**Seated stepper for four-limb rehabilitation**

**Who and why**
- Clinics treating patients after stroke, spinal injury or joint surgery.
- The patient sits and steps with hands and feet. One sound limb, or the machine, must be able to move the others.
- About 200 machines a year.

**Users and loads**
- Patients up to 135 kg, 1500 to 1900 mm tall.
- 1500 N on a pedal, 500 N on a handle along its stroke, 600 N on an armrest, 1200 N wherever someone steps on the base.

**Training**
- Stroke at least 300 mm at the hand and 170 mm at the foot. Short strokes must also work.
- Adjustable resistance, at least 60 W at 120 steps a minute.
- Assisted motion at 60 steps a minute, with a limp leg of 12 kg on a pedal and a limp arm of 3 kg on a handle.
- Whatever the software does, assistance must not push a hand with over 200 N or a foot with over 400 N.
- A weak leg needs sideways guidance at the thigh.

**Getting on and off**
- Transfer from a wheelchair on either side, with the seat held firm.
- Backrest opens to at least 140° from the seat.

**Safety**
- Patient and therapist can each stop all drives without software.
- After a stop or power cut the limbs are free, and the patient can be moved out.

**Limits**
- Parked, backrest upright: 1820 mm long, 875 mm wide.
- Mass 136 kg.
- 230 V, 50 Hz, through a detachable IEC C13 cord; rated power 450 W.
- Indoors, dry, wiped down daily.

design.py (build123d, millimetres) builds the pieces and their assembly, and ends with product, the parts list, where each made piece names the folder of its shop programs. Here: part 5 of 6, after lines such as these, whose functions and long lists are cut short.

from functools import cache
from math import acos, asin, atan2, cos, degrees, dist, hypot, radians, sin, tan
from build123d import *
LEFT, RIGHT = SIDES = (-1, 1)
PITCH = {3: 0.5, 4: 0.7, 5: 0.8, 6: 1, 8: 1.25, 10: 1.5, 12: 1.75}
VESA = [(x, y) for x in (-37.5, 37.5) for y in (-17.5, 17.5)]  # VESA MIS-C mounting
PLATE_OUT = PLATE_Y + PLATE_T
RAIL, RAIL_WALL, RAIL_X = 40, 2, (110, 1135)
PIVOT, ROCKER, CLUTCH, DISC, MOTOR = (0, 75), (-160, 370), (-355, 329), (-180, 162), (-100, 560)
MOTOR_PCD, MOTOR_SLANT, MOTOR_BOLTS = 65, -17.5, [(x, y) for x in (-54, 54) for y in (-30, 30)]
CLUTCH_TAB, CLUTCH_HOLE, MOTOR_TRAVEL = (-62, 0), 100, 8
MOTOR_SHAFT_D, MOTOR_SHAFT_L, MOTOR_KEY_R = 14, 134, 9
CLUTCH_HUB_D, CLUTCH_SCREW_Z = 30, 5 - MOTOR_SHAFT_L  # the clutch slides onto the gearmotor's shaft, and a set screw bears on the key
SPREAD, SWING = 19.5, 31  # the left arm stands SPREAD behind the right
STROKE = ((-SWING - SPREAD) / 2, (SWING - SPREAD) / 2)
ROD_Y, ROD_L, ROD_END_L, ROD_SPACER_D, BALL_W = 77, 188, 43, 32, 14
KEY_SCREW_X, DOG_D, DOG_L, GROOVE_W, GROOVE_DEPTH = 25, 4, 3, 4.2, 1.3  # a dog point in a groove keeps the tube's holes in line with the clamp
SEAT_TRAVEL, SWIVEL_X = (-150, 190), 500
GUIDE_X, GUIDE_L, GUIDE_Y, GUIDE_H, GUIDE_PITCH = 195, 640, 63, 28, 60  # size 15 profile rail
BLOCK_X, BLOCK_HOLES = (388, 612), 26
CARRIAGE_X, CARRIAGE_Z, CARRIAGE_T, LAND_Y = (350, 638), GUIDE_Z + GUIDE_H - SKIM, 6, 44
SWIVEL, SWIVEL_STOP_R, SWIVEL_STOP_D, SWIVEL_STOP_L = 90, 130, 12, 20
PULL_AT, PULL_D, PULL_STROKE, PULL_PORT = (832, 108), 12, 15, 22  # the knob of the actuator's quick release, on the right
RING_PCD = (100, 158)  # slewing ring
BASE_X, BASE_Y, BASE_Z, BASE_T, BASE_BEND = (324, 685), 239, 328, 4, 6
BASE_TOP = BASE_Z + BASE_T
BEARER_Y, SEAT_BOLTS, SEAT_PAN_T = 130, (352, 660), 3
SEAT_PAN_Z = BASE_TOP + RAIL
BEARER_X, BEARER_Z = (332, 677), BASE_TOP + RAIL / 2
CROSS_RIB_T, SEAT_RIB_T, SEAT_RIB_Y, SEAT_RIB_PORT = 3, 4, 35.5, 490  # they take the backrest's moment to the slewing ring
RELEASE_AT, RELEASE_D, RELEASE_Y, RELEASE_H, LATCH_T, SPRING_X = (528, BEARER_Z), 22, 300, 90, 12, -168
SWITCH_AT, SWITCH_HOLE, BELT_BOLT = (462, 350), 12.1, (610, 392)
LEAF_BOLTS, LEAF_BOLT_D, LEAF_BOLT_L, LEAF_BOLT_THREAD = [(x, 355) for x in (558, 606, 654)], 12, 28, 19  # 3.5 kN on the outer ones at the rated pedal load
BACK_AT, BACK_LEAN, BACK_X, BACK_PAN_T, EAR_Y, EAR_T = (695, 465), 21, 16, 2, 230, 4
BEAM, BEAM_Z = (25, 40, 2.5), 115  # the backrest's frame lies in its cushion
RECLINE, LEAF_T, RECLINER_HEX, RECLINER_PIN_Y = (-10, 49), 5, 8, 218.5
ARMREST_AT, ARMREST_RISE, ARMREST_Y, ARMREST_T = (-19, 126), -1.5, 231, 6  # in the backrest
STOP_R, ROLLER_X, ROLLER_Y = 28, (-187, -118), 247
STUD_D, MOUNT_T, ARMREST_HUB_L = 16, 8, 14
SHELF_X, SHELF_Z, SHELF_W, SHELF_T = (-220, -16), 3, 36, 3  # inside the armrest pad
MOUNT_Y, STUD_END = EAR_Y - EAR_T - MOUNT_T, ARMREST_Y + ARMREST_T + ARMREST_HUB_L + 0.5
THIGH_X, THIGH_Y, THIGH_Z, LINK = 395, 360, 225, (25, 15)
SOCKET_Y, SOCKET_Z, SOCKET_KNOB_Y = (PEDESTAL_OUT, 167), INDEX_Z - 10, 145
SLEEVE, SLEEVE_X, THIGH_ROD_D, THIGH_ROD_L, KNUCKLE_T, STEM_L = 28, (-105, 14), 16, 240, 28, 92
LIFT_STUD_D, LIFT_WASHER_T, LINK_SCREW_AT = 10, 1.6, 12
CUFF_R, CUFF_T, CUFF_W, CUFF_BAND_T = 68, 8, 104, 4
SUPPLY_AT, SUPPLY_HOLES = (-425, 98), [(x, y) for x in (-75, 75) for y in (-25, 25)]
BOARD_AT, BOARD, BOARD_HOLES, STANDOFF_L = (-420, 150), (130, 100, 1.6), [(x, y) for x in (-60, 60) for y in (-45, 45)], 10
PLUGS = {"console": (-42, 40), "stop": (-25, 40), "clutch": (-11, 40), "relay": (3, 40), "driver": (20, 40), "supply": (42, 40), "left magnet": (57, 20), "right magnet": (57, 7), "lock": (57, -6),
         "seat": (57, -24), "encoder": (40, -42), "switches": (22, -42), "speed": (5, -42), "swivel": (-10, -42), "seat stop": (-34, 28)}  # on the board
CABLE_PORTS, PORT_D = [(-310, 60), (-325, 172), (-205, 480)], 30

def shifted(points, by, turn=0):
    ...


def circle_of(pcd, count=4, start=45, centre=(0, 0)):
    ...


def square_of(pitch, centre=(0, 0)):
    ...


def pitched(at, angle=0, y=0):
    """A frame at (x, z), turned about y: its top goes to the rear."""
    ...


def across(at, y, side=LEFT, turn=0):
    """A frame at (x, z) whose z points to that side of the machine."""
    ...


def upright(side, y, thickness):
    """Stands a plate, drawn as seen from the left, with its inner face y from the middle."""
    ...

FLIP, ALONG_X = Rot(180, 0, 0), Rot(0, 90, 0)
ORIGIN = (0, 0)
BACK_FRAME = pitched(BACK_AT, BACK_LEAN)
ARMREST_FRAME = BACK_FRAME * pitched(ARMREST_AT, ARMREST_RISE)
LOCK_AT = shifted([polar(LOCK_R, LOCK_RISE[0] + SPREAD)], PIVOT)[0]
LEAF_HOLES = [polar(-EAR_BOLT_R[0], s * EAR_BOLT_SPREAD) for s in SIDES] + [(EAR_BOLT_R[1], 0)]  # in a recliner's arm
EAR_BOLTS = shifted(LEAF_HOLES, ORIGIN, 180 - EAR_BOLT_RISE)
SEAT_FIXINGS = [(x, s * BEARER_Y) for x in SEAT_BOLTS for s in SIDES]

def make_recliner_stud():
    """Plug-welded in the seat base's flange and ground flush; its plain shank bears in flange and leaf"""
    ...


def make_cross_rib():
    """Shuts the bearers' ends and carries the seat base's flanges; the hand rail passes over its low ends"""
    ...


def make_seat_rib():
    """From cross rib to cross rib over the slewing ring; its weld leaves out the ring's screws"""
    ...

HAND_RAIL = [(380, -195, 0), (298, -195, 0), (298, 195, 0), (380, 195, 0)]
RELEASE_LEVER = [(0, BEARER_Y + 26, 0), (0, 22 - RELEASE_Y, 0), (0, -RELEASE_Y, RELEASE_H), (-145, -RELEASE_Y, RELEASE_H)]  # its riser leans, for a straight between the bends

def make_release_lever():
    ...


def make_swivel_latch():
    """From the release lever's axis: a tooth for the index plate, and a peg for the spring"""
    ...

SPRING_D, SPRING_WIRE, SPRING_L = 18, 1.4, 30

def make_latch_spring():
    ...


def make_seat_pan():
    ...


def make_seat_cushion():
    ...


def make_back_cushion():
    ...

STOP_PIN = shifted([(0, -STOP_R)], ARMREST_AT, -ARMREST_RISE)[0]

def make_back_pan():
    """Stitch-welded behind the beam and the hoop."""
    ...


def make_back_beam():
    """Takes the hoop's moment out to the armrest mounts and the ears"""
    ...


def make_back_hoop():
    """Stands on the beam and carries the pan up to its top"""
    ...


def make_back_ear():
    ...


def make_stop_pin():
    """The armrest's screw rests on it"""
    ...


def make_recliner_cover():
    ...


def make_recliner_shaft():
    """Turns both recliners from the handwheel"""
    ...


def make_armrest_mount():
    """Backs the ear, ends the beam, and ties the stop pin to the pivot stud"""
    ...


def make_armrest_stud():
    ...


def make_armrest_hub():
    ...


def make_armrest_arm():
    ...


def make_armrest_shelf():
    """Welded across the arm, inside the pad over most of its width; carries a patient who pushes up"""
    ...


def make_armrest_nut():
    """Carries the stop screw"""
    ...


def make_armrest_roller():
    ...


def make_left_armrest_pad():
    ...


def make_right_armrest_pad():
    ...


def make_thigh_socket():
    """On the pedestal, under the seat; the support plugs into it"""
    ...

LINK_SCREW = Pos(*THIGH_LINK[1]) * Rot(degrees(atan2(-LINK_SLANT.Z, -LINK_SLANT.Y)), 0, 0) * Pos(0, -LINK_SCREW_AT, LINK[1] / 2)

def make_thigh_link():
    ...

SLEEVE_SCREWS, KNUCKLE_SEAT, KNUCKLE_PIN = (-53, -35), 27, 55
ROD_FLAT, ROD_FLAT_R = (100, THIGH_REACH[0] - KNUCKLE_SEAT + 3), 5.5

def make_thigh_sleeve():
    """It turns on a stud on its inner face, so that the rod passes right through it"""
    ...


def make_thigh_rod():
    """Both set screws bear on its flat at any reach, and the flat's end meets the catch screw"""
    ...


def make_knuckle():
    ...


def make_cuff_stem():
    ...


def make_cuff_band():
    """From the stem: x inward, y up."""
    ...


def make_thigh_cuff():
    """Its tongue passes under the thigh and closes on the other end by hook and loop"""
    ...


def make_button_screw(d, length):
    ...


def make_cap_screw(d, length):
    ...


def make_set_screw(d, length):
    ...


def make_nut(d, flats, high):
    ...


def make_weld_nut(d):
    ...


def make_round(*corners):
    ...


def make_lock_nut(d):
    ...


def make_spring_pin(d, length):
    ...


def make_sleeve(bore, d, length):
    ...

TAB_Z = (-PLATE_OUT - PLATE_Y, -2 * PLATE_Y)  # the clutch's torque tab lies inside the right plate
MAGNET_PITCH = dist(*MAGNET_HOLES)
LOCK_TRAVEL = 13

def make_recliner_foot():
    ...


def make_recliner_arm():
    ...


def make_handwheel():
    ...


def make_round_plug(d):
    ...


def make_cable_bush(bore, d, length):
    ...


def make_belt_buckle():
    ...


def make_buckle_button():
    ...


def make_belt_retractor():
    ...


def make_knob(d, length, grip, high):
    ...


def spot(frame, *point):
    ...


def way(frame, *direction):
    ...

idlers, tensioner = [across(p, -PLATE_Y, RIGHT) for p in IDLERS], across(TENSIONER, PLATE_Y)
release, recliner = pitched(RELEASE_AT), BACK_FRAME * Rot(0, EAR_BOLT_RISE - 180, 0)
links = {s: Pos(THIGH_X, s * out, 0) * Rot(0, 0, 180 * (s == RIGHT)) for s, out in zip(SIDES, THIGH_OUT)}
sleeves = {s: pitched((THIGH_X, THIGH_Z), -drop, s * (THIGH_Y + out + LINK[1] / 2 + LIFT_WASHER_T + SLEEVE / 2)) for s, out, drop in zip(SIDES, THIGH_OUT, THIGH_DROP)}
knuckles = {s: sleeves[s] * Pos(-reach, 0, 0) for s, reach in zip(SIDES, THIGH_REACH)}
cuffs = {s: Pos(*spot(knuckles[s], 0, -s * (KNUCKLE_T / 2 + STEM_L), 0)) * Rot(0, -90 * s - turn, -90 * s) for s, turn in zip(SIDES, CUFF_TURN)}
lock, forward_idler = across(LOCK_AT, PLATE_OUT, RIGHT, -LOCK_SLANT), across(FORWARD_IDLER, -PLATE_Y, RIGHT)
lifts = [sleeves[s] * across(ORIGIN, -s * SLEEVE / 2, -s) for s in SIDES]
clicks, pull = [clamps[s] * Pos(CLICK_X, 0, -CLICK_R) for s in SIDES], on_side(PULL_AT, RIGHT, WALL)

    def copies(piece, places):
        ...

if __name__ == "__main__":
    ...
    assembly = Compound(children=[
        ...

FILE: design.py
        *copies(make_cross_rib(), [pitched((x, BASE_TOP), -90) for x in (BEARER_X[0], BEARER_X[1] + CROSS_RIB_T)]),  # Cross rib
        *copies(make_seat_rib(), [upright(s, SEAT_RIB_Y, SEAT_RIB_T) for s in SIDES]),  # Seat rib
        *copies(make_cable_bush(10, 12, SEAT_RIB_T + 1), [across((SEAT_RIB_PORT, BEARER_Z), s * SEAT_RIB_Y, -s) for s in SIDES]),  # Rib cable bush
        *copies(make_cable_bush(10, 12, RAIL), [across((SWITCH_AT[0], BEARER_Z), s * (BEARER_Y - RAIL / 2), -s) for s in SIDES]),  # Bearer cable bush
        *copies(make_round_plug(16), [Pos(0, 0, SEAT_PAN_Z - 8) * Pos(*end) * ALONG_X for end in HAND_RAIL[::3]]),  # Hand rail plug
        release * across(ORIGIN, RELEASE_LEVER[0][1], RIGHT) * make_round_plug(RELEASE_D),  # Release lever plug-1
        release * make_release_lever(),  # Release lever-1
        release * Pos(*RELEASE_LEVER[-1]) * ALONG_X * make_round((0, -4), (31, -4, 3), (31, 108, 1), (RELEASE_D - 0.6, 108), (RELEASE_D - 0.6, 0), (0, 0)),  # Release grip-1
        release * across(ORIGIN, LATCH_T / 2) * make_swivel_latch(),  # Swivel latch-1
        release * make_spring_pin(6, 32),  # Latch pin-1
        Pos(RELEASE_AT[0] + SPRING_X, 0, SEAT_PAN_Z - SPRING_L) * make_latch_spring(),  # Latch spring-1
        *copies(make_round((0, -22), (11.8, -22), (11.8, -7), (13, -BASE_T - 0.1), (11.8, -BASE_T - 0.1), (11.8, 0), (16, 0), (16, 5, 2), (0, 5)), [across(SWITCH_AT, s * BASE_Y, s) for s in SIDES]),  # Seat switch
        Pos(0, 0, SEAT_PAN_Z) * make_seat_pan(),  # Seat pan-1
        *copies(make_weld_nut(8), [Pos(*p, SEAT_PAN_Z + SEAT_PAN_T) for p in SEAT_FIXINGS]),  # Seat nut
        *copies(make_cap_screw(8, 12), [Pos(*p, SEAT_PAN_Z - RAIL_WALL) * FLIP for p in SEAT_FIXINGS]),  # Seat bolt
        Pos(0, 0, SEAT_PAN_Z + SEAT_PAN_T) * make_seat_cushion(),  # Seat cushion-1
        *copies(make_recliner_foot(), [pitched(BACK_AT) * upright(s, EAR_Y, LEAF_T) for s in SIDES]),  # Recliner foot
        *copies(make_recliner_arm(), [recliner * across(ORIGIN, s * (EAR_Y - EAR_T), s) for s in SIDES]),  # Recliner arm
        *copies(make_recliner_stud(), [across(p, s * BASE_Y, -s) for s in SIDES for p in LEAF_BOLTS]),  # Recliner stud
        *copies(make_sleeve(13, 24, 2.5), [across(p, s * EAR_Y, -s) for s in SIDES for p in LEAF_BOLTS]),  # Recliner washer
        *copies(make_lock_nut(LEAF_BOLT_D), [across(p, s * (EAR_Y - 2.5), -s) for s in SIDES for p in LEAF_BOLTS]),  # Recliner nut
        *copies(make_button_screw(10, 12), [BACK_FRAME * across(p, s * EAR_Y, s) for s in SIDES for p in EAR_BOLTS]),  # Ear screw
        recliner * across(ORIGIN, 0, RIGHT) * make_recliner_shaft(),  # Recliner shaft-1
        *copies(make_spring_pin(2, 16), [recliner * Pos(0, s * RECLINER_PIN_Y, 0) for s in SIDES]),  # Recliner pin
        recliner * across(ORIGIN, BASE_Y + 9, RIGHT) * make_handwheel(),  # Handwheel-1
        *copies(make_recliner_cover(), [pitched(BACK_AT) * Rot(0, 0, 180 * (s == RIGHT)) * across(ORIGIN, -EAR_Y - LEAF_T) for s in SIDES]),  # Recliner cover
        BACK_FRAME * Pos(BACK_X - BEAM[0] / 2, 0, BEAM_Z) * make_back_beam(),  # Back beam-1
        BACK_FRAME * make_back_hoop(),  # Back hoop-1
        *copies(make_back_ear(), [BACK_FRAME * upright(s, EAR_Y - EAR_T, EAR_T) for s in SIDES]),  # Back ear
        BACK_FRAME * pitched((BACK_X + BACK_PAN_T, 0), -90) * make_back_pan(),  # Back pan-1
        BACK_FRAME * pitched((BACK_X, 0), -90) * make_back_cushion(),  # Back cushion-1
        across(BELT_BOLT, -EAR_Y - LEAF_T, LEFT, 142) * make_belt_buckle(),  # Belt buckle-1
        across(BELT_BOLT, -EAR_Y - LEAF_T, LEFT, 142) * make_buckle_button(),  # Buckle button-1
        across(BELT_BOLT, EAR_Y + LEAF_T, RIGHT) * make_belt_retractor(),  # Belt retractor-1
        *copies(make_button_screw(8, 16), [across(BELT_BOLT, s * (EAR_Y + LEAF_T + 4), s) for s in SIDES]),  # Belt screw
        *copies(make_nut(8, 13, 6.8), [across(BELT_BOLT, s * EAR_Y, -s) for s in SIDES]),  # Belt nut
        *copies(make_armrest_mount(), [ARMREST_FRAME * upright(s, MOUNT_Y, MOUNT_T) for s in SIDES]),  # Armrest mount
        *copies(make_stop_pin(), [BACK_FRAME * across(STOP_PIN, s * MOUNT_Y, s) for s in SIDES]),  # Stop pin
        *copies(make_armrest_stud(), [ARMREST_FRAME * across(ORIGIN, s * MOUNT_Y, s) for s in SIDES]),  # Armrest stud
        *copies(make_sleeve(8.4, 24, 2), [ARMREST_FRAME * across(ORIGIN, s * STUD_END, s) for s in SIDES]),  # Armrest washer
        *copies(make_button_screw(8, 12), [ARMREST_FRAME * across(ORIGIN, s * (STUD_END + 2), s) for s in SIDES]),  # Armrest screw
        *copies(make_armrest_hub(), [ARMREST_FRAME * across(ORIGIN, s * (ARMREST_Y + ARMREST_T), s) for s in SIDES]),  # Armrest hub
        *copies(make_sleeve(STUD_D + 0.3, 26, ARMREST_Y - EAR_Y), [ARMREST_FRAME * across(ORIGIN, s * EAR_Y, s) for s in SIDES]),  # Armrest shim
        *copies(make_armrest_arm(), [ARMREST_FRAME * upright(s, ARMREST_Y, ARMREST_T) for s in SIDES]),  # Armrest arm
        *copies(make_armrest_shelf(), [ARMREST_FRAME * Pos(0, s * (ARMREST_Y + ARMREST_T + SHELF_W / 2), SHELF_Z) for s in SIDES]),  # Armrest shelf
        *copies(make_armrest_nut(), [ARMREST_FRAME * Pos(-32, s * ROLLER_Y, -STOP_R) * ALONG_X for s in SIDES]),  # Armrest nut
        *copies(make_round((0, 0), (8, 0), (8, -130), (0, -130)), [ARMREST_FRAME * Pos(-STUD_D / 2, s * ROLLER_Y, -STOP_R) * ALONG_X for s in SIDES]),  # Stop screw
        *copies(make_armrest_roller(), [ARMREST_FRAME * Pos(ROLLER_X[0], s * ROLLER_Y, -STOP_R) * ALONG_X for s in SIDES]),  # Armrest roller
        *copies(make_nut(8, 13, 4), [ARMREST_FRAME * Pos(ROLLER_X[1], s * ROLLER_Y, -STOP_R) * ALONG_X for s in SIDES]),  # Roller nut
        ARMREST_FRAME * Pos(0, -ARMREST_Y - ARMREST_T, 0) * make_left_armrest_pad(),  # Left armrest pad-1
        ARMREST_FRAME * Pos(0, ARMREST_Y + ARMREST_T, 0) * make_right_armrest_pad(),  # Right armrest pad-1

        *copies(make_thigh_socket(), [Pos(THIGH_X, s * SOCKET_Y[0], SOCKET_Z) * Rot(180 * (s == RIGHT), 0, 0) for s in SIDES]),  # Thigh socket
        *copies(make_weld_nut(8), [Pos(THIGH_X + 15, s * SOCKET_KNOB_Y, SOCKET_Z) * ALONG_X for s in SIDES]),  # Socket nut
        *copies(make_knob(8, 12, 32, 20), [Pos(THIGH_X + LINK[0] / 2 + 12, s * SOCKET_KNOB_Y, SOCKET_Z) * ALONG_X for s in SIDES]),  # Socket knob
        *copies(make_thigh_link(), links.values()),  # Thigh link
        *copies(make_button_screw(4, 6), [links[s] * LINK_SCREW for s in SIDES]),  # Link screw
        *copies(make_sleeve(10.5, 24, LIFT_WASHER_T), [place * Pos(0, 0, z) for z in (0, LIFT_WASHER_T + LINK[1]) for place in lifts]),  # Friction washer
        *copies(make_sleeve(0, LIFT_STUD_D, 35), lifts),  # Lift stud
        *copies(make_lock_nut(10), [place * Pos(0, 0, 2 * LIFT_WASHER_T + LINK[1]) for place in lifts]),  # Lift nut
        *copies(make_thigh_sleeve(), [sleeves[s] * Rot(180 * (s == RIGHT), 0, 0) for s in SIDES]),  # Thigh sleeve
        *copies(make_set_screw(6, 8), [sleeves[s] * across((x, 0), s * (ROD_FLAT_R + 8), s) for s in SIDES for x in SLEEVE_SCREWS]),  # Sleeve screw
        *copies(make_button_screw(6, 8), [sleeves[s] * across(ORIGIN, s * SLEEVE / 2, s) for s in SIDES]),  # Catch screw
        *copies(make_thigh_rod(), [knuckles[s] * Pos(KNUCKLE_SEAT, 0, 0) * ALONG_X * Rot(0, 0, 90 * s) for s in SIDES]),  # Thigh rod
        *copies(make_knuckle(), [knuckles[s] * across(ORIGIN, 0, s) for s in SIDES]),  # Knuckle
        *copies(make_spring_pin(5, 28), [knuckles[s] * Pos(KNUCKLE_PIN, 0, 0) for s in SIDES]),  # Knuckle pin
        *copies(make_knob(8, 40, 36, 22), [knuckles[s] * across(ORIGIN, s * KNUCKLE_T / 2, s) for s in SIDES]),  # Cuff knob
        *copies(make_cuff_stem(), [knuckles[s] * across(ORIGIN, -s * KNUCKLE_T / 2, -s) for s in SIDES]),  # Cuff stem
        *copies(make_cuff_band(), cuffs.values()),  # Cuff band
        *copies(make_button_screw(8, 16), [cuffs[s] * Pos(CUFF_BAND_T, 0, 0) * ALONG_X for s in SIDES]),  # Cuff screw
        *copies(make_thigh_cuff(), cuffs.values()),  # Thigh cuff
    ])

    # ------------------------------------------------------------ Product

    def made(material, finish, *names, **more):
        return {name: {"folder": name.lower().replace(" ", "_"), "material": material, "finish": finish, **more} for name in names}

    def bought(what, *names, **more):
        return {name: {"bought": what, **more} for name in names}

    def threads(male, d, points, z0, z1, pitch=None):
        return [{"male": male, "d": d, "pitch": pitch or PITCH[d], "from": [*p, z0], "to": [*p, z1]} for p in points]

    def run(name, first, last):
        return [f"{name}-{k}" for k in range(first, last + 1)]

    def nth(k, *names):
        return [f"{name}-{k}" for name in names]

    def joined(how, host, *others):
        return [[host, other, how] for other in others]

    def hinge(name, on, at, axis=(0, 1, 0), **more):
        return {"name": name, "type": "hinge", "on": on, "moves": name, "at": [at[0], 0, at[1]] if len(at) == 2 else list(at), "axis": list(axis), **more}

    def slide(name, on, at, axis, travel, **more):
        return {**hinge(name, on, at, axis, range=list(travel), **more), "type": "slide"}

    def put(direction, travel, *lots):
        """One step for each copy, or list of copies, that comes in this way."""
        return [{"put": [lot] if isinstance(lot, str) else lot, "from": list(direction), "travel": travel} for lot in lots]

    def lead(lot, *moves):
        """A step along several moves (direction, length), from its place outward."""
        return [{"put": [lot] if isinstance(lot, str) else lot, "path": [[round(v * length, 3) for v in direction] for direction, length in moves]}]

    def group(name, first, *steps):
        return [{"group": name, "steps": [{"put": [first] if isinstance(first, str) else first}, *steps]}]

    def cable(d, *stops, finish="black rubber"):
        """Through points; a body's name holds for the points after it."""
        body, points = "frame", []
        for stop in stops:
            if isinstance(stop, str):
                body = stop
            else:
                points.append((body, Vector(stop)))
        legs = [(b - a) * (b - a).length for (_, a), (_, b) in zip(points, points[1:])]
        return {"d": d, "finish": finish, "through": [[body, spot(Pos(p)), spot(Pos((a + b).normalized()))] for (body, p), a, b in zip(points, legs[:1] + legs, legs + legs[-1:])]}

    def plug(name):
        (x, z), = shifted([PLUGS[name]], BOARD_AT)
        return [(x, -PLATE_OUT - STANDOFF_L - BOARD[2] - out, z) for out in (0, 25)]

    def port(k, dx, dz, *ys):
        return [(CABLE_PORTS[k][0] + dx, y, CABLE_PORTS[k][1] + dz) for y in ys]

    STEEL, STRONG, ALLOY, ALUMINIUM, ACETAL = "mild steel S235", "structural steel S355", "alloy steel 42CrMo4", "aluminium 6061-T6", "acetal (POM)"
    WHITE, BLUE, BLACK, WHITE_COAT, GREY_COAT, BLACK_COAT, ZINC = "#f1f1ec plastic", "#1f4a8c plastic", "black plastic", "#f1f1ec paint", "dark grey paint", "black paint", "zinc steel"
    UP, DOWN, AHEAD, BEHIND = (0, 0, 1), (0, 0, -1), (-1, 0, 0), (1, 0, 0)
    OUT = {s: (0, s, 0) for s in SIDES}
    HANDS = [(LEFT, 1, "left", "Left"), (RIGHT, 2, "right", "Right")]
    ROLLERS = [*run("Idler roller", 1, 2), "Tensioner roller-1", "Long idler roller-1"]

    pieces = {  # screws in pieces that move are set with threadlocker
        **made(STRONG, GREY_COAT, "Front pan", "Rear pan", "Left tower plate", "Right tower plate", "Left rail", "Right rail", "Foot bar", "Buffer bar", "Wheel axle", "Deck bearer", "Sill", "Plate lug"),
        **made(STEEL, GREY_COAT, "Tie", "Cover post", "Nut bar", "Anchor plate", "Front deck bracket", "Rear deck bracket", "Front strip post", "Rear strip post", "Tail post", "Tail bracket", "Mast foot", "Actuator lug",
               "Front tread post", "Rear tread post"),
        **made("aluminium 5052-H32", GREY_COAT, "Channel strip"), **made("aluminium 5052-H32", "aluminium", "Tail tread"), **made("aluminium 5052-H32", BLACK_COAT, "Strap plate"),
        **made(STEEL, WHITE_COAT, "Mast", "Mast cover", "Console plate", "Clamp lug", "Plunger guide", "Carriage plate", "Left pedestal side", "Right pedestal side", "Pedestal front", "Pedestal back",
               "Cable duct", "Index plate", "Swivel stop", "Seat bearer", "Thigh socket", "Release lever"),
        **made("structural steel S355MC", WHITE_COAT, "Foot plate"),
        **made(STRONG, WHITE_COAT, "Left arm", "Right arm", "Arm flange", "Left leg lever", "Right leg lever", "Pedal axle", "Pedal head", "Seat base", "Cross rib", "Seat rib", "Recliner stud"),
        **made(STEEL, BLACK_COAT, "Hand rail", "Seat pan", "Armrest mount", "Armrest hub", "Armrest nut", "Armrest shelf"),
        **made(STRONG, BLACK_COAT, "Grip bracket", "Back pan", "Back beam", "Back hoop", "Back ear", "Stop pin", "Armrest stud", "Armrest arm"),
        **made(STRONG, ZINC, "Bridge", "Cheek", "Swivel latch", "Lock flange", "Lock barrel", "Lock nose"),
        **made(STEEL, ZINC, "Thrust ring", "End washer", "Bridge washer", "Motor plate", "Coupling rod"),
        **made("steel C45", ZINC, "Lever hub", "Disc hub", "Lever spacer", "Middle spacer", "Short spacer", "Freewheel spacer", "Rod spacer", "Twist bush", "Clamp plunger", "Plunger cap", "Recliner shaft"),
        **made(ALLOY, "steel", "Pivot shaft", "Rocker shaft", "Pulley shaft"), **made(ALLOY, ZINC, "Pivot flange", "Rocker arm"),
        **made(STEEL, "chrome", "Handle plate", "Thigh link", "Thigh sleeve", "Thigh rod"), **made(STRONG, "chrome", "Handle tube", "Cuff band"),
        **made(ALUMINIUM, "aluminium", "Bearing housing", "Floating housing", "Lever sleeve", "Main pulley", "Grip core"), **made("aluminium 1050-H14", "aluminium", "Brake disc"),
        **made(ALUMINIUM, BLACK_COAT, "Knuckle", "Cuff stem", "Clamp lever"),
        **made(ACETAL, BLACK, "Collar", "Liner", "Guide plug"), **made("rubber", "#d8d4c4 plastic", "Pedestal apron"),
        **made(ACETAL, "#f08a30 plastic", "Armrest roller"),
        **made("ABS V0", WHITE, "Left tower shell", "Right tower shell", "Left nose shell", "Right nose shell"),

        **made("ABS", WHITE, "Mast blend", "Access panel", "Left skirt", "Right skirt", "Tail cover", "Console back", "Console front", "Left pedal cover", "Right pedal cover"),
        **made("ABS", BLUE, "Left band", "Right band", "Deck trim", "Tail deck"),
        **made("ABS", BLACK, "Pedal tray"),
        **made("ABS", "#4a4f55 plastic", "Recliner cover"),
        **made("foam", "#333538 plastic", "Seat cushion", "Back cushion"),  # self-skinning polyurethane
        **made("foam", "#1c2028 plastic", "Left armrest pad", "Right armrest pad"),
        **made("fabric", "black fabric", "Foot strap", "Strap flap", "Strap tail", "Glove", "Glove band", "Glove tab", "Thigh cuff"),
        **made("spring steel", "steel", "Latch spring"),
        **made("FR4", "green", "Control board"),
        **bought("BEARING 6205", "Bearing outer ring", "Bearing inner ring"),
        **bought("ISO7380 M3x6", "Board screw", "Chain screw"), **bought("ISO7380 M4x6", "Pedestal screw", "Link screw"), **bought("ISO7380 M4x10", "Unit screw"), **bought("ISO7380 M4x12", "Console screw"),
        **bought("ISO7380 M5x10", "Side screw", "Panel screw", "Tower screw", "Tail screw", "Strip screw", "Earth screw"), **bought("ISO7380 M5x16", "Mast screw"), **bought("STUD M5x20", "Tray stud"),
        **bought("ISO7380 M5x8", "Flange screw", finish=ZINC), **bought("ISO7380 M6x8", "Catch screw", finish=ZINC), **bought("ISO10642 M6x16", "Tread screw"),
        **bought("ISO7380 M6x12", "Housing screw", "Motor plate screw", "Lock screw", "Disc screw", "Magnet screw", "Axle screw", finish=ZINC), **bought("ISO7380 M6x16", "Lever screw", "Motor screw", "Twist screw"),
        **bought("ISO7380 M8x10", "Port screw", finish=ZINC), **bought("ISO7380 M8x12", "Armrest screw"), **bought("ISO7380 M8x16", "Belt screw", "Cuff screw", finish=ZINC),
        **bought("ISO7380 M8x20", "End screw", "Inner ring screw", "Tie screw"), **bought("ISO7380 M10x12", "Ear screw"), **bought("ISO7380 M10x16", "Plate screw"),
        **bought("ISO7380 M10x25", "Upper rod screw", "Grip screw", "Bridge screw"), **bought("ISO7380 M10x45", "Lower rod screw"), **bought("ISO7380 M10x50", "Wheel screw"),
        **bought("ISO4762 M4x10", "Block screw"), **bought("ISO4762 M4x16", "Guide screw"), **bought("ISO4762 M8x12", "Seat bolt"), **bought("ISO4762 M8x20", "Arm screw", "Outer ring screw"),
        **bought("set screw with dog point M6x12, ISO 4028", "Collar screw", material="steel", finish="blackened steel", threads=threads(True, 6, [ORIGIN], 0, DOG_L - 12)),
        **bought("ISO4026 M5x5", "Encoder screw", "Clutch screw"), **bought("ISO4026 M6x8", "Sleeve screw"), **bought("ROD M8x130", "Stop screw"), **bought("ISO4032 M5", "Earth nut"), **bought("ISO4032 M8", "Belt nut"),
        **bought("ISO4035 M8", "Roller nut"), **bought("ISO4035 M10", "Rod nut", "Foot nut"), **bought("ISO4035 M12", "Idler nut"), **bought("ISO4035 M12x1", "Sensor nut", "Pull nut"),
        **bought("ISO4035 M16x1.5", "Tilt nut", finish=WHITE_COAT), **bought("ISO7040 M5", "Tray nut"), **bought("ISO7040 M10", "Lift nut"), **bought("ISO7040 M12", "Recliner nut"), **bought("ISO7089 M12", "Recliner washer"),
        **bought("hexagon weld nut M5, DIN 929", "Pan nut", material="steel", finish=GREY_COAT, threads=threads(False, 5, [ORIGIN], 0, 4)),
        **bought("hexagon weld nut M8, DIN 929", "Seat nut", "Socket nut", "Port nut", material="steel", finish=WHITE_COAT, threads=threads(False, 8, [ORIGIN], 0, 6.5)),
        **bought("weld stud M5x12, ISO 13918, copper-plated, masked with its pad from the coat", "Earth stud", material="steel", finish="copper", threads=threads(True, 5, [ORIGIN], 0.6, 12)),
        **bought("weld stud M10x35, ISO 13918", "Lift stud", material="steel", finish="steel", threads=threads(True, 10, [ORIGIN], 10, 35)),
        **bought("ISO2338 6x12", "Twist stop"), **bought("ISO2338 6x16", "Arm dowel", "Lever dowel"), **bought("ISO2338 6x24", "Clamp pin"), **bought("DIN6799 8", "Clevis clip", flexible=True),
        **bought("spring pin 2 x 16", "Recliner pin", material="spring steel"), **bought("spring pin 4 x 28", "Plug pin", material="spring steel"),
        **bought("spring pin 5 x 28", "Knuckle pin", material="spring steel"), **bought("spring pin 6 x 32", "Latch pin", material="spring steel"),
        **bought("clevis pin 10 x 43 with groove", "Clevis pin", material="steel", finish=ZINC),
        **bought("parallel key DIN 6885 A 8x7x56", "Pivot key", material="steel"), **bought("parallel key DIN 6885 A 8x7x70", "Rocker key", "Arm key", material="steel"),
        **bought("parallel key DIN 6885 A 8x7x22", "Pulley key", material="steel"),
        **bought("flanged plain bush ISO 3547 40 x 44 x 16, steel with PTFE lining", "Lever bush", material="steel", finish="steel", grams=42),
        **bought("stack of ten disc springs DIN 2093 A 8, 210 N", "Clamp spring", material="spring steel", finish="blackened steel", grams=1.2),
        **bought("shim washer DIN 988 25x35x1", "Shim", material="steel"), **bought("nylon thrust washer 16.3x26x1", "Armrest shim", material="PA6", finish=BLACK),
        **bought("large washer ISO 7093 6.4x18", "Axle washer", "Twist washer", material="steel", finish=ZINC), **bought("large washer ISO 7093 8.4x24", "Armrest washer", material="steel", finish=ZINC),
        **bought("nylon friction washer 10.5x24x1.6", "Friction washer", material="PA6", finish=WHITE),
        **bought("levelling foot M10, 48 mm pad", "Levelling foot", finish=BLACK, grams=60, threads=threads(True, 10, [ORIGIN], 9, 40)),
        **bought("transport wheel 100 x 30 with ball bearing, 150 kg", "Wheel hub", finish=ZINC, grams=50),
        **bought("transport wheel 100 x 30 with ball bearing, 150 kg", "Wheel", finish="grey plastic", grams=220),
        **bought("polyurethane buffer 30 x 15 with M6 stud", "Buffer", material="rubber", finish="black rubber", grams=20, threads=threads(True, 6, [ORIGIN], 0, -12)),
        **bought("rod end ISO 12240-4 K, M10 female", "Rod end", finish=ZINC, grams=55, threads=[{"male": False, "d": 10, "pitch": 1.5, "from": [ROD_END_L, 0, 0], "to": [ROD_END_L - 21, 0, 0]}]),
        **bought("rod end ISO 12240-4 K, M10 female", "Rod ball", finish="steel", grams=17),
        **bought("timing pulley HTD 56-8M-20, aluminium, faced and bored 25 with keyway", "Rocker pulley", material="aluminium", finish="aluminium", grams=480),
        **bought("timing pulley HTD 28-8M-20, steel, faced and bored 52 N6", "Freewheel pulley", material="steel", finish="blackened steel", grams=270),
        **bought("timing pulley HTD 22-8M-20, steel, faced and bored 32", "Motor pulley", material="steel", finish="blackened steel", grams=250),
        **bought("sprag freewheel with ball bearing CSK25, 85 Nm", "Freewheel outer ring", finish="steel", grams=95),
        **bought("sprag freewheel with ball bearing CSK25, 85 Nm", "Freewheel inner ring", finish="steel", grams=55),
        **bought("timing belt HTD 744-8M-20", "Forward belt", material="rubber", finish="black rubber", grams=85),
        **bought("timing belt HTD 720-8M-20", "Motor belt", material="rubber", finish="black rubber", grams=80),
        **bought("double-sided timing belt HTD 1000-D8M-20", "Reversing belt", material="rubber", finish="black rubber", grams=130),
        **bought("ribbed belt 8 PJ 965", "Ribbed belt", material="rubber", finish="black rubber", grams=70),
        **bought("belt idler 40 x 20 with ball bearing and M12 stud", "Tensioner stud", finish=ZINC, grams=65, threads=threads(True, 12, [ORIGIN], 0, -14)),
        **bought("belt idler 40 x 20 with ball bearing and M12 stud", "Tensioner roller", finish="steel", grams=130),
        **bought("toothed idler HTD 22-8M-20 with ball bearing and M12 stud", "Idler stud", finish=ZINC, grams=65, threads=threads(True, 12, [ORIGIN], 0, -14)),
        **bought("toothed idler HTD 22-8M-20 with ball bearing and M12 stud", "Idler roller", finish="aluminium", grams=140),
        **bought("toothed idler HTD 22-8M-20 with ball bearing and long M12 stud", "Long idler stud", finish=ZINC, grams=140, threads=threads(True, 12, [ORIGIN], 0, -14)),
        **bought("toothed idler HTD 22-8M-20 with ball bearing and long M12 stud", "Long idler roller", finish="aluminium", grams=140),
        **bought("E-core electromagnet 24 V 36 W", "Brake magnet", finish="copper", grams=1400, threads=threads(False, 6, [(s * MAGNET_PITCH / 2, 0) for s in SIDES], 0, 9.5)),
        **bought("brushless worm gearmotor 24 V 200 W 36:1 with Hall sensors", "Gearmotor", finish="grey paint", grams=2500, threads=threads(False, 6, circle_of(MOTOR_PCD), 0, -13)),
        **bought("brushless worm gearmotor 24 V 200 W 36:1 with Hall sensors", "Gearmotor shaft", finish="steel", grams=250),
        **bought("electromagnetic multi-disc clutch 24 V 15 W, slips at 15 Nm at most, new or run in, bearing mounted", "Clutch field", finish=ZINC, grams=450, threads=threads(False, 6, [CLUTCH_TAB], *TAB_Z)),
        **bought("electromagnetic multi-disc clutch 24 V 15 W, slips at 15 Nm at most, new or run in, bearing mounted", "Clutch rotor", finish="steel", grams=650,
                 threads=[{"male": False, "d": 5, "pitch": PITCH[5], "from": [CLUTCH_HUB_D / 2, 0, CLUTCH_SCREW_Z], "to": [MOTOR_KEY_R, 0, CLUTCH_SCREW_Z]}]),
        **bought("tubular push solenoid 24 V 12 W with spring-retracted 12 mm bolt and bolt switch", "Lock solenoid", finish=ZINC, grams=190),
        **bought("tubular push solenoid 24 V 12 W with spring-retracted 12 mm bolt and bolt switch", "Lock pin", finish="steel", grams=48),
        **bought("magnetic pole ring 33 x 50 x 10", "Encoder ring", finish="blackened steel", grams=60),
        **bought("absolute magnetic encoder read head 5 V", "Read head", finish=BLACK, grams=25, threads=threads(False, 4, [(0, -10), (0, 10)], 0, -8)),
        **bought("inductive sensor M12 24 V NPN, range 4 mm on aluminium", "Speed sensor", finish="chrome", grams=30, threads=threads(True, 12, [ORIGIN], 0, 60, 1)),
        **bought("short inductive sensor M12 24 V NPN, range 4 mm", "Swivel sensor", finish="chrome", grams=15, threads=threads(True, 12, [ORIGIN], 0, 26, 1)),
        **bought("medical power supply 230 V to 24 V 450 W, enclosed, with fan", "Power supply", finish="aluminium", grams=1000, threads=threads(False, 4, SUPPLY_HOLES, 0, -6)),
        **bought("brushless motor driver 24 V 10 A, 25 A peak, with current limit input, current monitor and brake chopper", "Motor driver", finish=BLACK_COAT, grams=280),
        **bought("aluminium-housed wirewound resistor 6.8 ohm 100 W", "Brake resistor", finish="aluminium", grams=115),
        **bought("power relay 24 V coil, 40 A", "Stop relay", finish=BLACK, grams=90),
        **bought("mains inlet IEC 60320 C14 230 V with switch and two fuses", "Mains inlet", finish=BLACK, grams=45),
        **bought("toothed lock washer DIN 6798 A 5.3", "Earth lock washer", material="steel", finish=ZINC),
        **bought("ribbed plug for 16 x 2.5 tube", "Hand rail plug", material="LDPE", finish=BLACK), **bought("ribbed plug for 22 x 2.5 tube", "Release lever plug", material="LDPE", finish=WHITE),
        **bought("ribbed cable bush 10 x 12 x 40", "Bearer cable bush", material="PA6", finish=BLACK), **bought("ribbed cable bush 16 x 20 x 11", "Mast cable bush", material="PA6", finish=BLACK),
        **bought("ribbed cable bush 26.5 x 30 x 6", "Port bush", material="PA6", finish=BLACK), **bought("ribbed cable bush 9 x 12 x 5.5", "Lock cable bush", material="PA6", finish=BLACK),
        **bought("ribbed cable bush 10 x 12 x 5", "Rib cable bush", material="PA6", finish=BLACK), **bought("soft PVC cable sleeve 12 x 0.4, 152 long", "Duct sleeve", material="PVC", finish=BLACK, flexible=True),
        **bought("ring terminal M5", "Earth lug", material="copper", finish="brass", grams=1),
        **bought("emergency stop button 22 mm, two normally closed contacts, 24 V 6 A", "Stop button", finish="#c0281e plastic", grams=60, threads=threads(True, 22, [ORIGIN], 0, -36, 1)),
        **bought("panel nut M22x1", "Stop button nut", finish=BLACK, grams=3, threads=threads(False, 22, [ORIGIN], 0, 6, 1)),
        **bought("hex standoff M3x10 male-female", "Standoff", finish="brass", grams=2, threads=threads(True, 3, [ORIGIN], 0, -6) + threads(False, 3, [ORIGIN], STANDOFF_L, STANDOFF_L - 7)),
        **bought("7 inch touch panel 24 V 6 W, VESA 75 x 35", "Touch panel", finish="#10151c plastic", grams=520, threads=threads(False, 4, VESA, 0, 8)),
        **bought("snap-in rocker switch 12 mm, (on)-off-(on)", "Seat switch", finish=BLACK, grams=6),
        **bought("profile rail guide size 15, 640 long, two blocks", "Guide rail", finish="steel", grams=900),
        **bought("profile rail guide size 15, 640 long, two blocks", "Guide block", finish="steel", grams=180, threads=threads(False, 4, square_of(BLOCK_HOLES), GUIDE_H, GUIDE_H - 6)),
        **bought("linear actuator 24 V 60 W 1500 N, stroke 340, self-locking up to 2250 N, with end switches and quick release", "Seat actuator", finish="aluminium", grams=1700),
        **bought("linear actuator 24 V 60 W 1500 N, stroke 340, self-locking up to 2250 N, with end switches and quick release", "Actuator rod", finish="chrome", grams=500),
        **bought("Bowden pull knob M12x1, turn to lock, with its cable", "Pull bush", finish=ZINC, grams=22, threads=threads(True, PULL_D, [ORIGIN], 0, -28, 1)),
        **bought("Bowden pull knob M12x1, turn to lock, with its cable", "Pull knob", finish="#f08a30 plastic", grams=20),
        **bought("drag chain 15 x 10 inside, R28, 26 links of 13, with end brackets", "Drag chain", material="PA6", finish=BLACK, grams=50),
        **bought("drag chain 15 x 10 inside, R28, 26 links of 13, with end brackets", "Chain head", material="PA6", finish=BLACK, grams=4),
        **bought("slewing ring bearing 70 x 180 x 24", "Swivel outer ring", finish="blackened steel", grams=1700),
        **bought("slewing ring bearing 70 x 180 x 24", "Swivel inner ring", finish="blackened steel", grams=1400, threads=threads(False, 8, circle_of(RING_PCD[0], 6, 30), 24, 4)),
        **bought("self-locking geared seat recliner hinge", "Recliner foot", finish=BLACK_COAT, grams=480, threads=threads(False, 8, [(BELT_BOLT[0] - BACK_AT[0], BELT_BOLT[1] - BACK_AT[1])], 0, LEAF_T)),
        **bought("self-locking geared seat recliner hinge", "Recliner arm", finish=BLACK_COAT, grams=330, threads=threads(False, 10, LEAF_HOLES, 0, -8)),
        **bought("push-on handwheel 60 mm, hexagon bore 8 with spring clip", "Handwheel", finish=BLACK, grams=40),
        **bought("lap belt buckle on stalk", "Belt buckle", finish=BLACK, grams=130), **bought("lap belt buckle on stalk", "Buckle button", finish="#b3201c plastic", grams=8),
        **bought("lap belt retractor with webbing and tongue", "Belt retractor", finish=BLACK, grams=380),
        **bought("spring index plunger M8x0.75, pin 4", "Twist index body", finish="blackened steel", grams=5, threads=threads(True, 8, [ORIGIN], 0, -5, 0.75)),
        **bought("spring index plunger M8x0.75, pin 4", "Twist index pin", finish=BLACK, grams=7),
        **bought("spring index plunger M16x1.5, pin 8", "Tilt index body", finish="blackened steel", grams=26, threads=threads(True, 16, [ORIGIN], 0, -10.5, 1.5)),
        **bought("spring index plunger M16x1.5, pin 8", "Tilt index pin", finish=BLACK, grams=24),
        **bought("press-fit ball spring plunger 10 x 12, 12 N", "Click body", material="stainless steel", finish="steel", grams=3),
        **bought("press-fit ball spring plunger 10 x 12, 12 N", "Click ball", material="stainless steel", finish="steel", grams=2.5),
        **bought("star knob 32 with stud M8x12", "Socket knob", finish=BLACK, grams=18, threads=threads(True, 8, [ORIGIN], 0, -12)),
        **bought("star knob 36 with stud M8x40", "Cuff knob", finish=BLACK, grams=32, threads=threads(True, 8, [ORIGIN], 0, -40)),
        **bought("foam grip 25 x 36 x 122", "Foam grip", material="foam", finish="black rubber", grams=18),
        **bought("handle grip for 22 mm tube", "Release grip", material="rubber", finish="black rubber", grams=45),
    }

    bodies = {
        "frame": [],
        "left arm": [*nth(1, "Pivot shaft", "Pivot key", "Arm key", "Pivot flange", "Lever hub", "Lever spacer", "Middle spacer", "Right leg lever", "Encoder ring", "Encoder screw"), *run("Lever dowel", 1, 2),
                     *run("End washer", 1, 2), *run("End screw", 1, 2), *run("Bearing inner ring", 1, 2), "Bearing inner ring-9", "Thrust ring-5", *run("Lever screw", 5, 8)],
        "right arm": [*nth(1, "Left leg lever", "Lever sleeve", "Bridge", "Cheek"), *run("Bridge washer", 1, 2), *run("Bridge screw", 1, 2), *run("Lever bush", 1, 2), "Bearing outer ring-9", *run("Lever screw", 1, 4)],
        "rocker": [*nth(1, "Rocker shaft", "Rocker key", "Shim"), *run("Rocker arm", 1, 2), *run("Rocker pulley", 1, 3), "Thrust ring-2", *run("Short spacer", 1, 2), *run("End washer", 3, 4),
                   *run("End screw", 3, 4), *run("Bearing inner ring", 3, 4), "Rod ball-2", "Rod ball-4", *run("Upper rod screw", 1, 2)],
        "flywheel": [*nth(1, "Pulley shaft", "Pulley key", "Main pulley", "Freewheel spacer"), *run("Freewheel inner ring", 1, 2), *run("Short spacer", 3, 4), "Thrust ring-4",
                     *run("End washer", 5, 6), *run("End screw", 5, 6), *run("Bearing inner ring", 5, 6)],
        "disc": ["Pulley shaft-2", "Pulley key-2", *nth(1, "Disc hub", "Brake disc", "Thrust ring"), "Thrust ring-3", *run("Disc screw", 1, 4), *run("End washer", 7, 8), *run("End screw", 7, 8), *run("Bearing inner ring", 7, 8)],
        "reversing freewheel": nth(1, "Freewheel pulley", "Freewheel outer ring"),
        "forward freewheel": nth(2, "Freewheel pulley", "Freewheel outer ring"),
        "motor": nth(1, "Gearmotor shaft", "Clutch rotor", "Clutch screw", "Motor pulley"),
        **{f"idler {k}": [roller] for k, roller in enumerate(ROLLERS, 1)},
        "lock": ["Lock pin-1"],
        "seat slide": [*nth(1, "Carriage plate", "Pedestal front", "Pedestal apron", "Pedestal back", "Index plate", "Actuator rod", "Clevis pin", "Clevis clip", "Swivel outer ring"), "Swivel stop-3",
                       *nth(1, "Left pedestal side", "Right pedestal side", "Cable duct", "Duct sleeve", "Chain head"), *run("Chain screw", 3, 4),
                       *run("Pedestal screw", 1, 2), *run("Actuator lug", 1, 2), *run("Guide block", 1, 4), *run("Block screw", 1, 16), *run("Outer ring screw", 1, 6)],
        "seat swivel": [*nth(1, "Swivel inner ring", "Seat base", "Hand rail", "Latch spring", "Seat pan", "Seat cushion", "Belt buckle", "Buckle button", "Belt retractor", "Flange screw", "Swivel sensor"),
                        *nth(2, "Stop button", "Stop button nut", "Sensor nut"),
                        *run("Seat bolt", 1, 4), *run("Seat nut", 1, 4), *(copy for k in range(1, 7) for copy in nth(k, "Inner ring screw", "Recliner stud", "Recliner washer", "Recliner nut"))],
        "seat release": ["Pull knob-1"],  # pulled, it uncouples the actuator's screw from its worm gear, and the seat is pushed by hand
        "swivel release": nth(1, "Release lever", "Release lever plug", "Release grip", "Swivel latch", "Latch pin"),
        "backrest": [*nth(1, "Back beam", "Back hoop", "Back pan", "Back cushion", "Recliner shaft", "Handwheel"), *run("Ear screw", 1, 6)],  # handwheel and shaft turn by themselves, geared to the backrest inside the recliners
    }
    joints = [
        hinge("left arm", "frame", PIVOT, range=list(STROKE)),
        hinge("right arm", "frame", PIVOT, range=[SPREAD + STROKE[0], -STROKE[0]]),
        hinge("rocker", "frame", ROCKER),
        hinge("flywheel", "frame", CLUTCH),
        hinge("disc", "frame", DISC), hinge("motor", "frame", MOTOR),
        hinge("reversing freewheel", "frame", CLUTCH), hinge("forward freewheel", "frame", CLUTCH),
        *(hinge(f"idler {k}", "frame", spot(place)) for k, place in enumerate((*idlers, tensioner, forward_idler), 1)),
        slide("lock", "frame", LOCK_AT, OUT[RIGHT], (0, LOCK_TRAVEL)),
        slide("seat slide", "frame", (SWIVEL_X, CARRIAGE_Z), BEHIND, SEAT_TRAVEL),
        slide("seat release", "frame", spot(pull), way(pull), (0, PULL_STROKE)),
        hinge("seat swivel", "seat slide", (SWIVEL_X, BASE_Z), UP, range=[-SWIVEL, SWIVEL], after={"left arm": -SPREAD / 2, "seat slide": 140, "swivel release": 4.5}, holds_by=["Swivel latch-1", "Index plate-1"]),
        hinge("swivel release", "seat swivel", RELEASE_AT, range=[0, 4.7]),
        hinge("backrest", "seat swivel", BACK_AT, range=list(RECLINE), holds_by=["Recliner foot-1", "Recliner arm-1"]),
    ]
    joins = [  # welds are MIG fillets; weld nuts are projection-welded, studs arc-welded
        *joined("weld", "Front pan-1", "Rear pan-1", "Foot bar-1", "Left tower plate-1", *run("Plate lug", 1, 3), "Buffer bar-1"),
        *joined("weld", "Sill-1", "Front pan-1", "Right rail-1"), *joined("weld", "Left tower plate-1", "Left rail-1", "Mast foot-1", *run("Tie", 1, 3)),
        *joined("weld", "Rear pan-1", "Foot bar-2", "Left rail-1", "Right rail-1", "Anchor plate-1", *run("Actuator lug", 3, 4)),
        *joined("weld", "Mast-1", "Mast foot-1", "Mast cover-1", "Console plate-1"), *joined("weld", "Lock barrel-1", "Lock flange-1", "Lock nose-1"),
        *joined("weld", "Seat pan-1", "Hand rail-1", *run("Seat nut", 1, 4)), ["Swivel stop-3", "Index plate-1", "weld"], ["Cable duct-1", "Right pedestal side-1", "weld"],
        *joined("weld", "Back beam-1", "Back hoop-1", "Back pan-1"), ["Back hoop-1", "Back pan-1", "weld"],
        *([f"Bearing outer ring-{2 * k - 1}", f"Bearing housing-{k}", "press"] for k in range(1, 5)), ["Bearing outer ring-9", "Cheek-1", "press"], *joined("press", "Lever sleeve-1", *run("Lever bush", 1, 2)),
        *joined("press", "Pulley shaft-1", *run("Bearing inner ring", 5, 6), *run("Freewheel inner ring", 1, 2)), *joined("press", "Pulley shaft-2", *run("Bearing inner ring", 7, 8)),
        ["Clutch rotor-1", "Motor pulley-1", "press"],
        ["Encoder ring-1", "Middle spacer-1", "glue"], ["Mains inlet-1", "Front pan-1", "snap"], ["Tail deck-1", "Tail cover-1", "glue"], ["Console front-1", "Touch panel-1", "glue"],
        *joined("press", "Latch pin-1", "Swivel latch-1", "Release lever-1"), *joined("press", "Release lever-1", "Release grip-1", "Release lever plug-1"),
        ["Handwheel-1", "Recliner shaft-1", "press"], ["Mast cable bush-1", "Mast foot-1", "press"], ["Lock cable bush-1", "Right tower plate-1", "press"],
        ["Seat cushion-1", "Seat pan-1", "glue"], ["Back cushion-1", "Back pan-1", "glue"], ["Pedestal apron-1", "Pedestal front-1", "glue"], ["Duct sleeve-1", "Cable duct-1", "glue"],
    ]
    stops = [{"joint": "swivel release", "at": 0, "between": ["Swivel latch-1", "Seat base-1"]}, {"joint": "swivel release", "at": 4.7, "between": ["Swivel latch-1", "Seat pan-1"]}]
    loops, followers = [], []
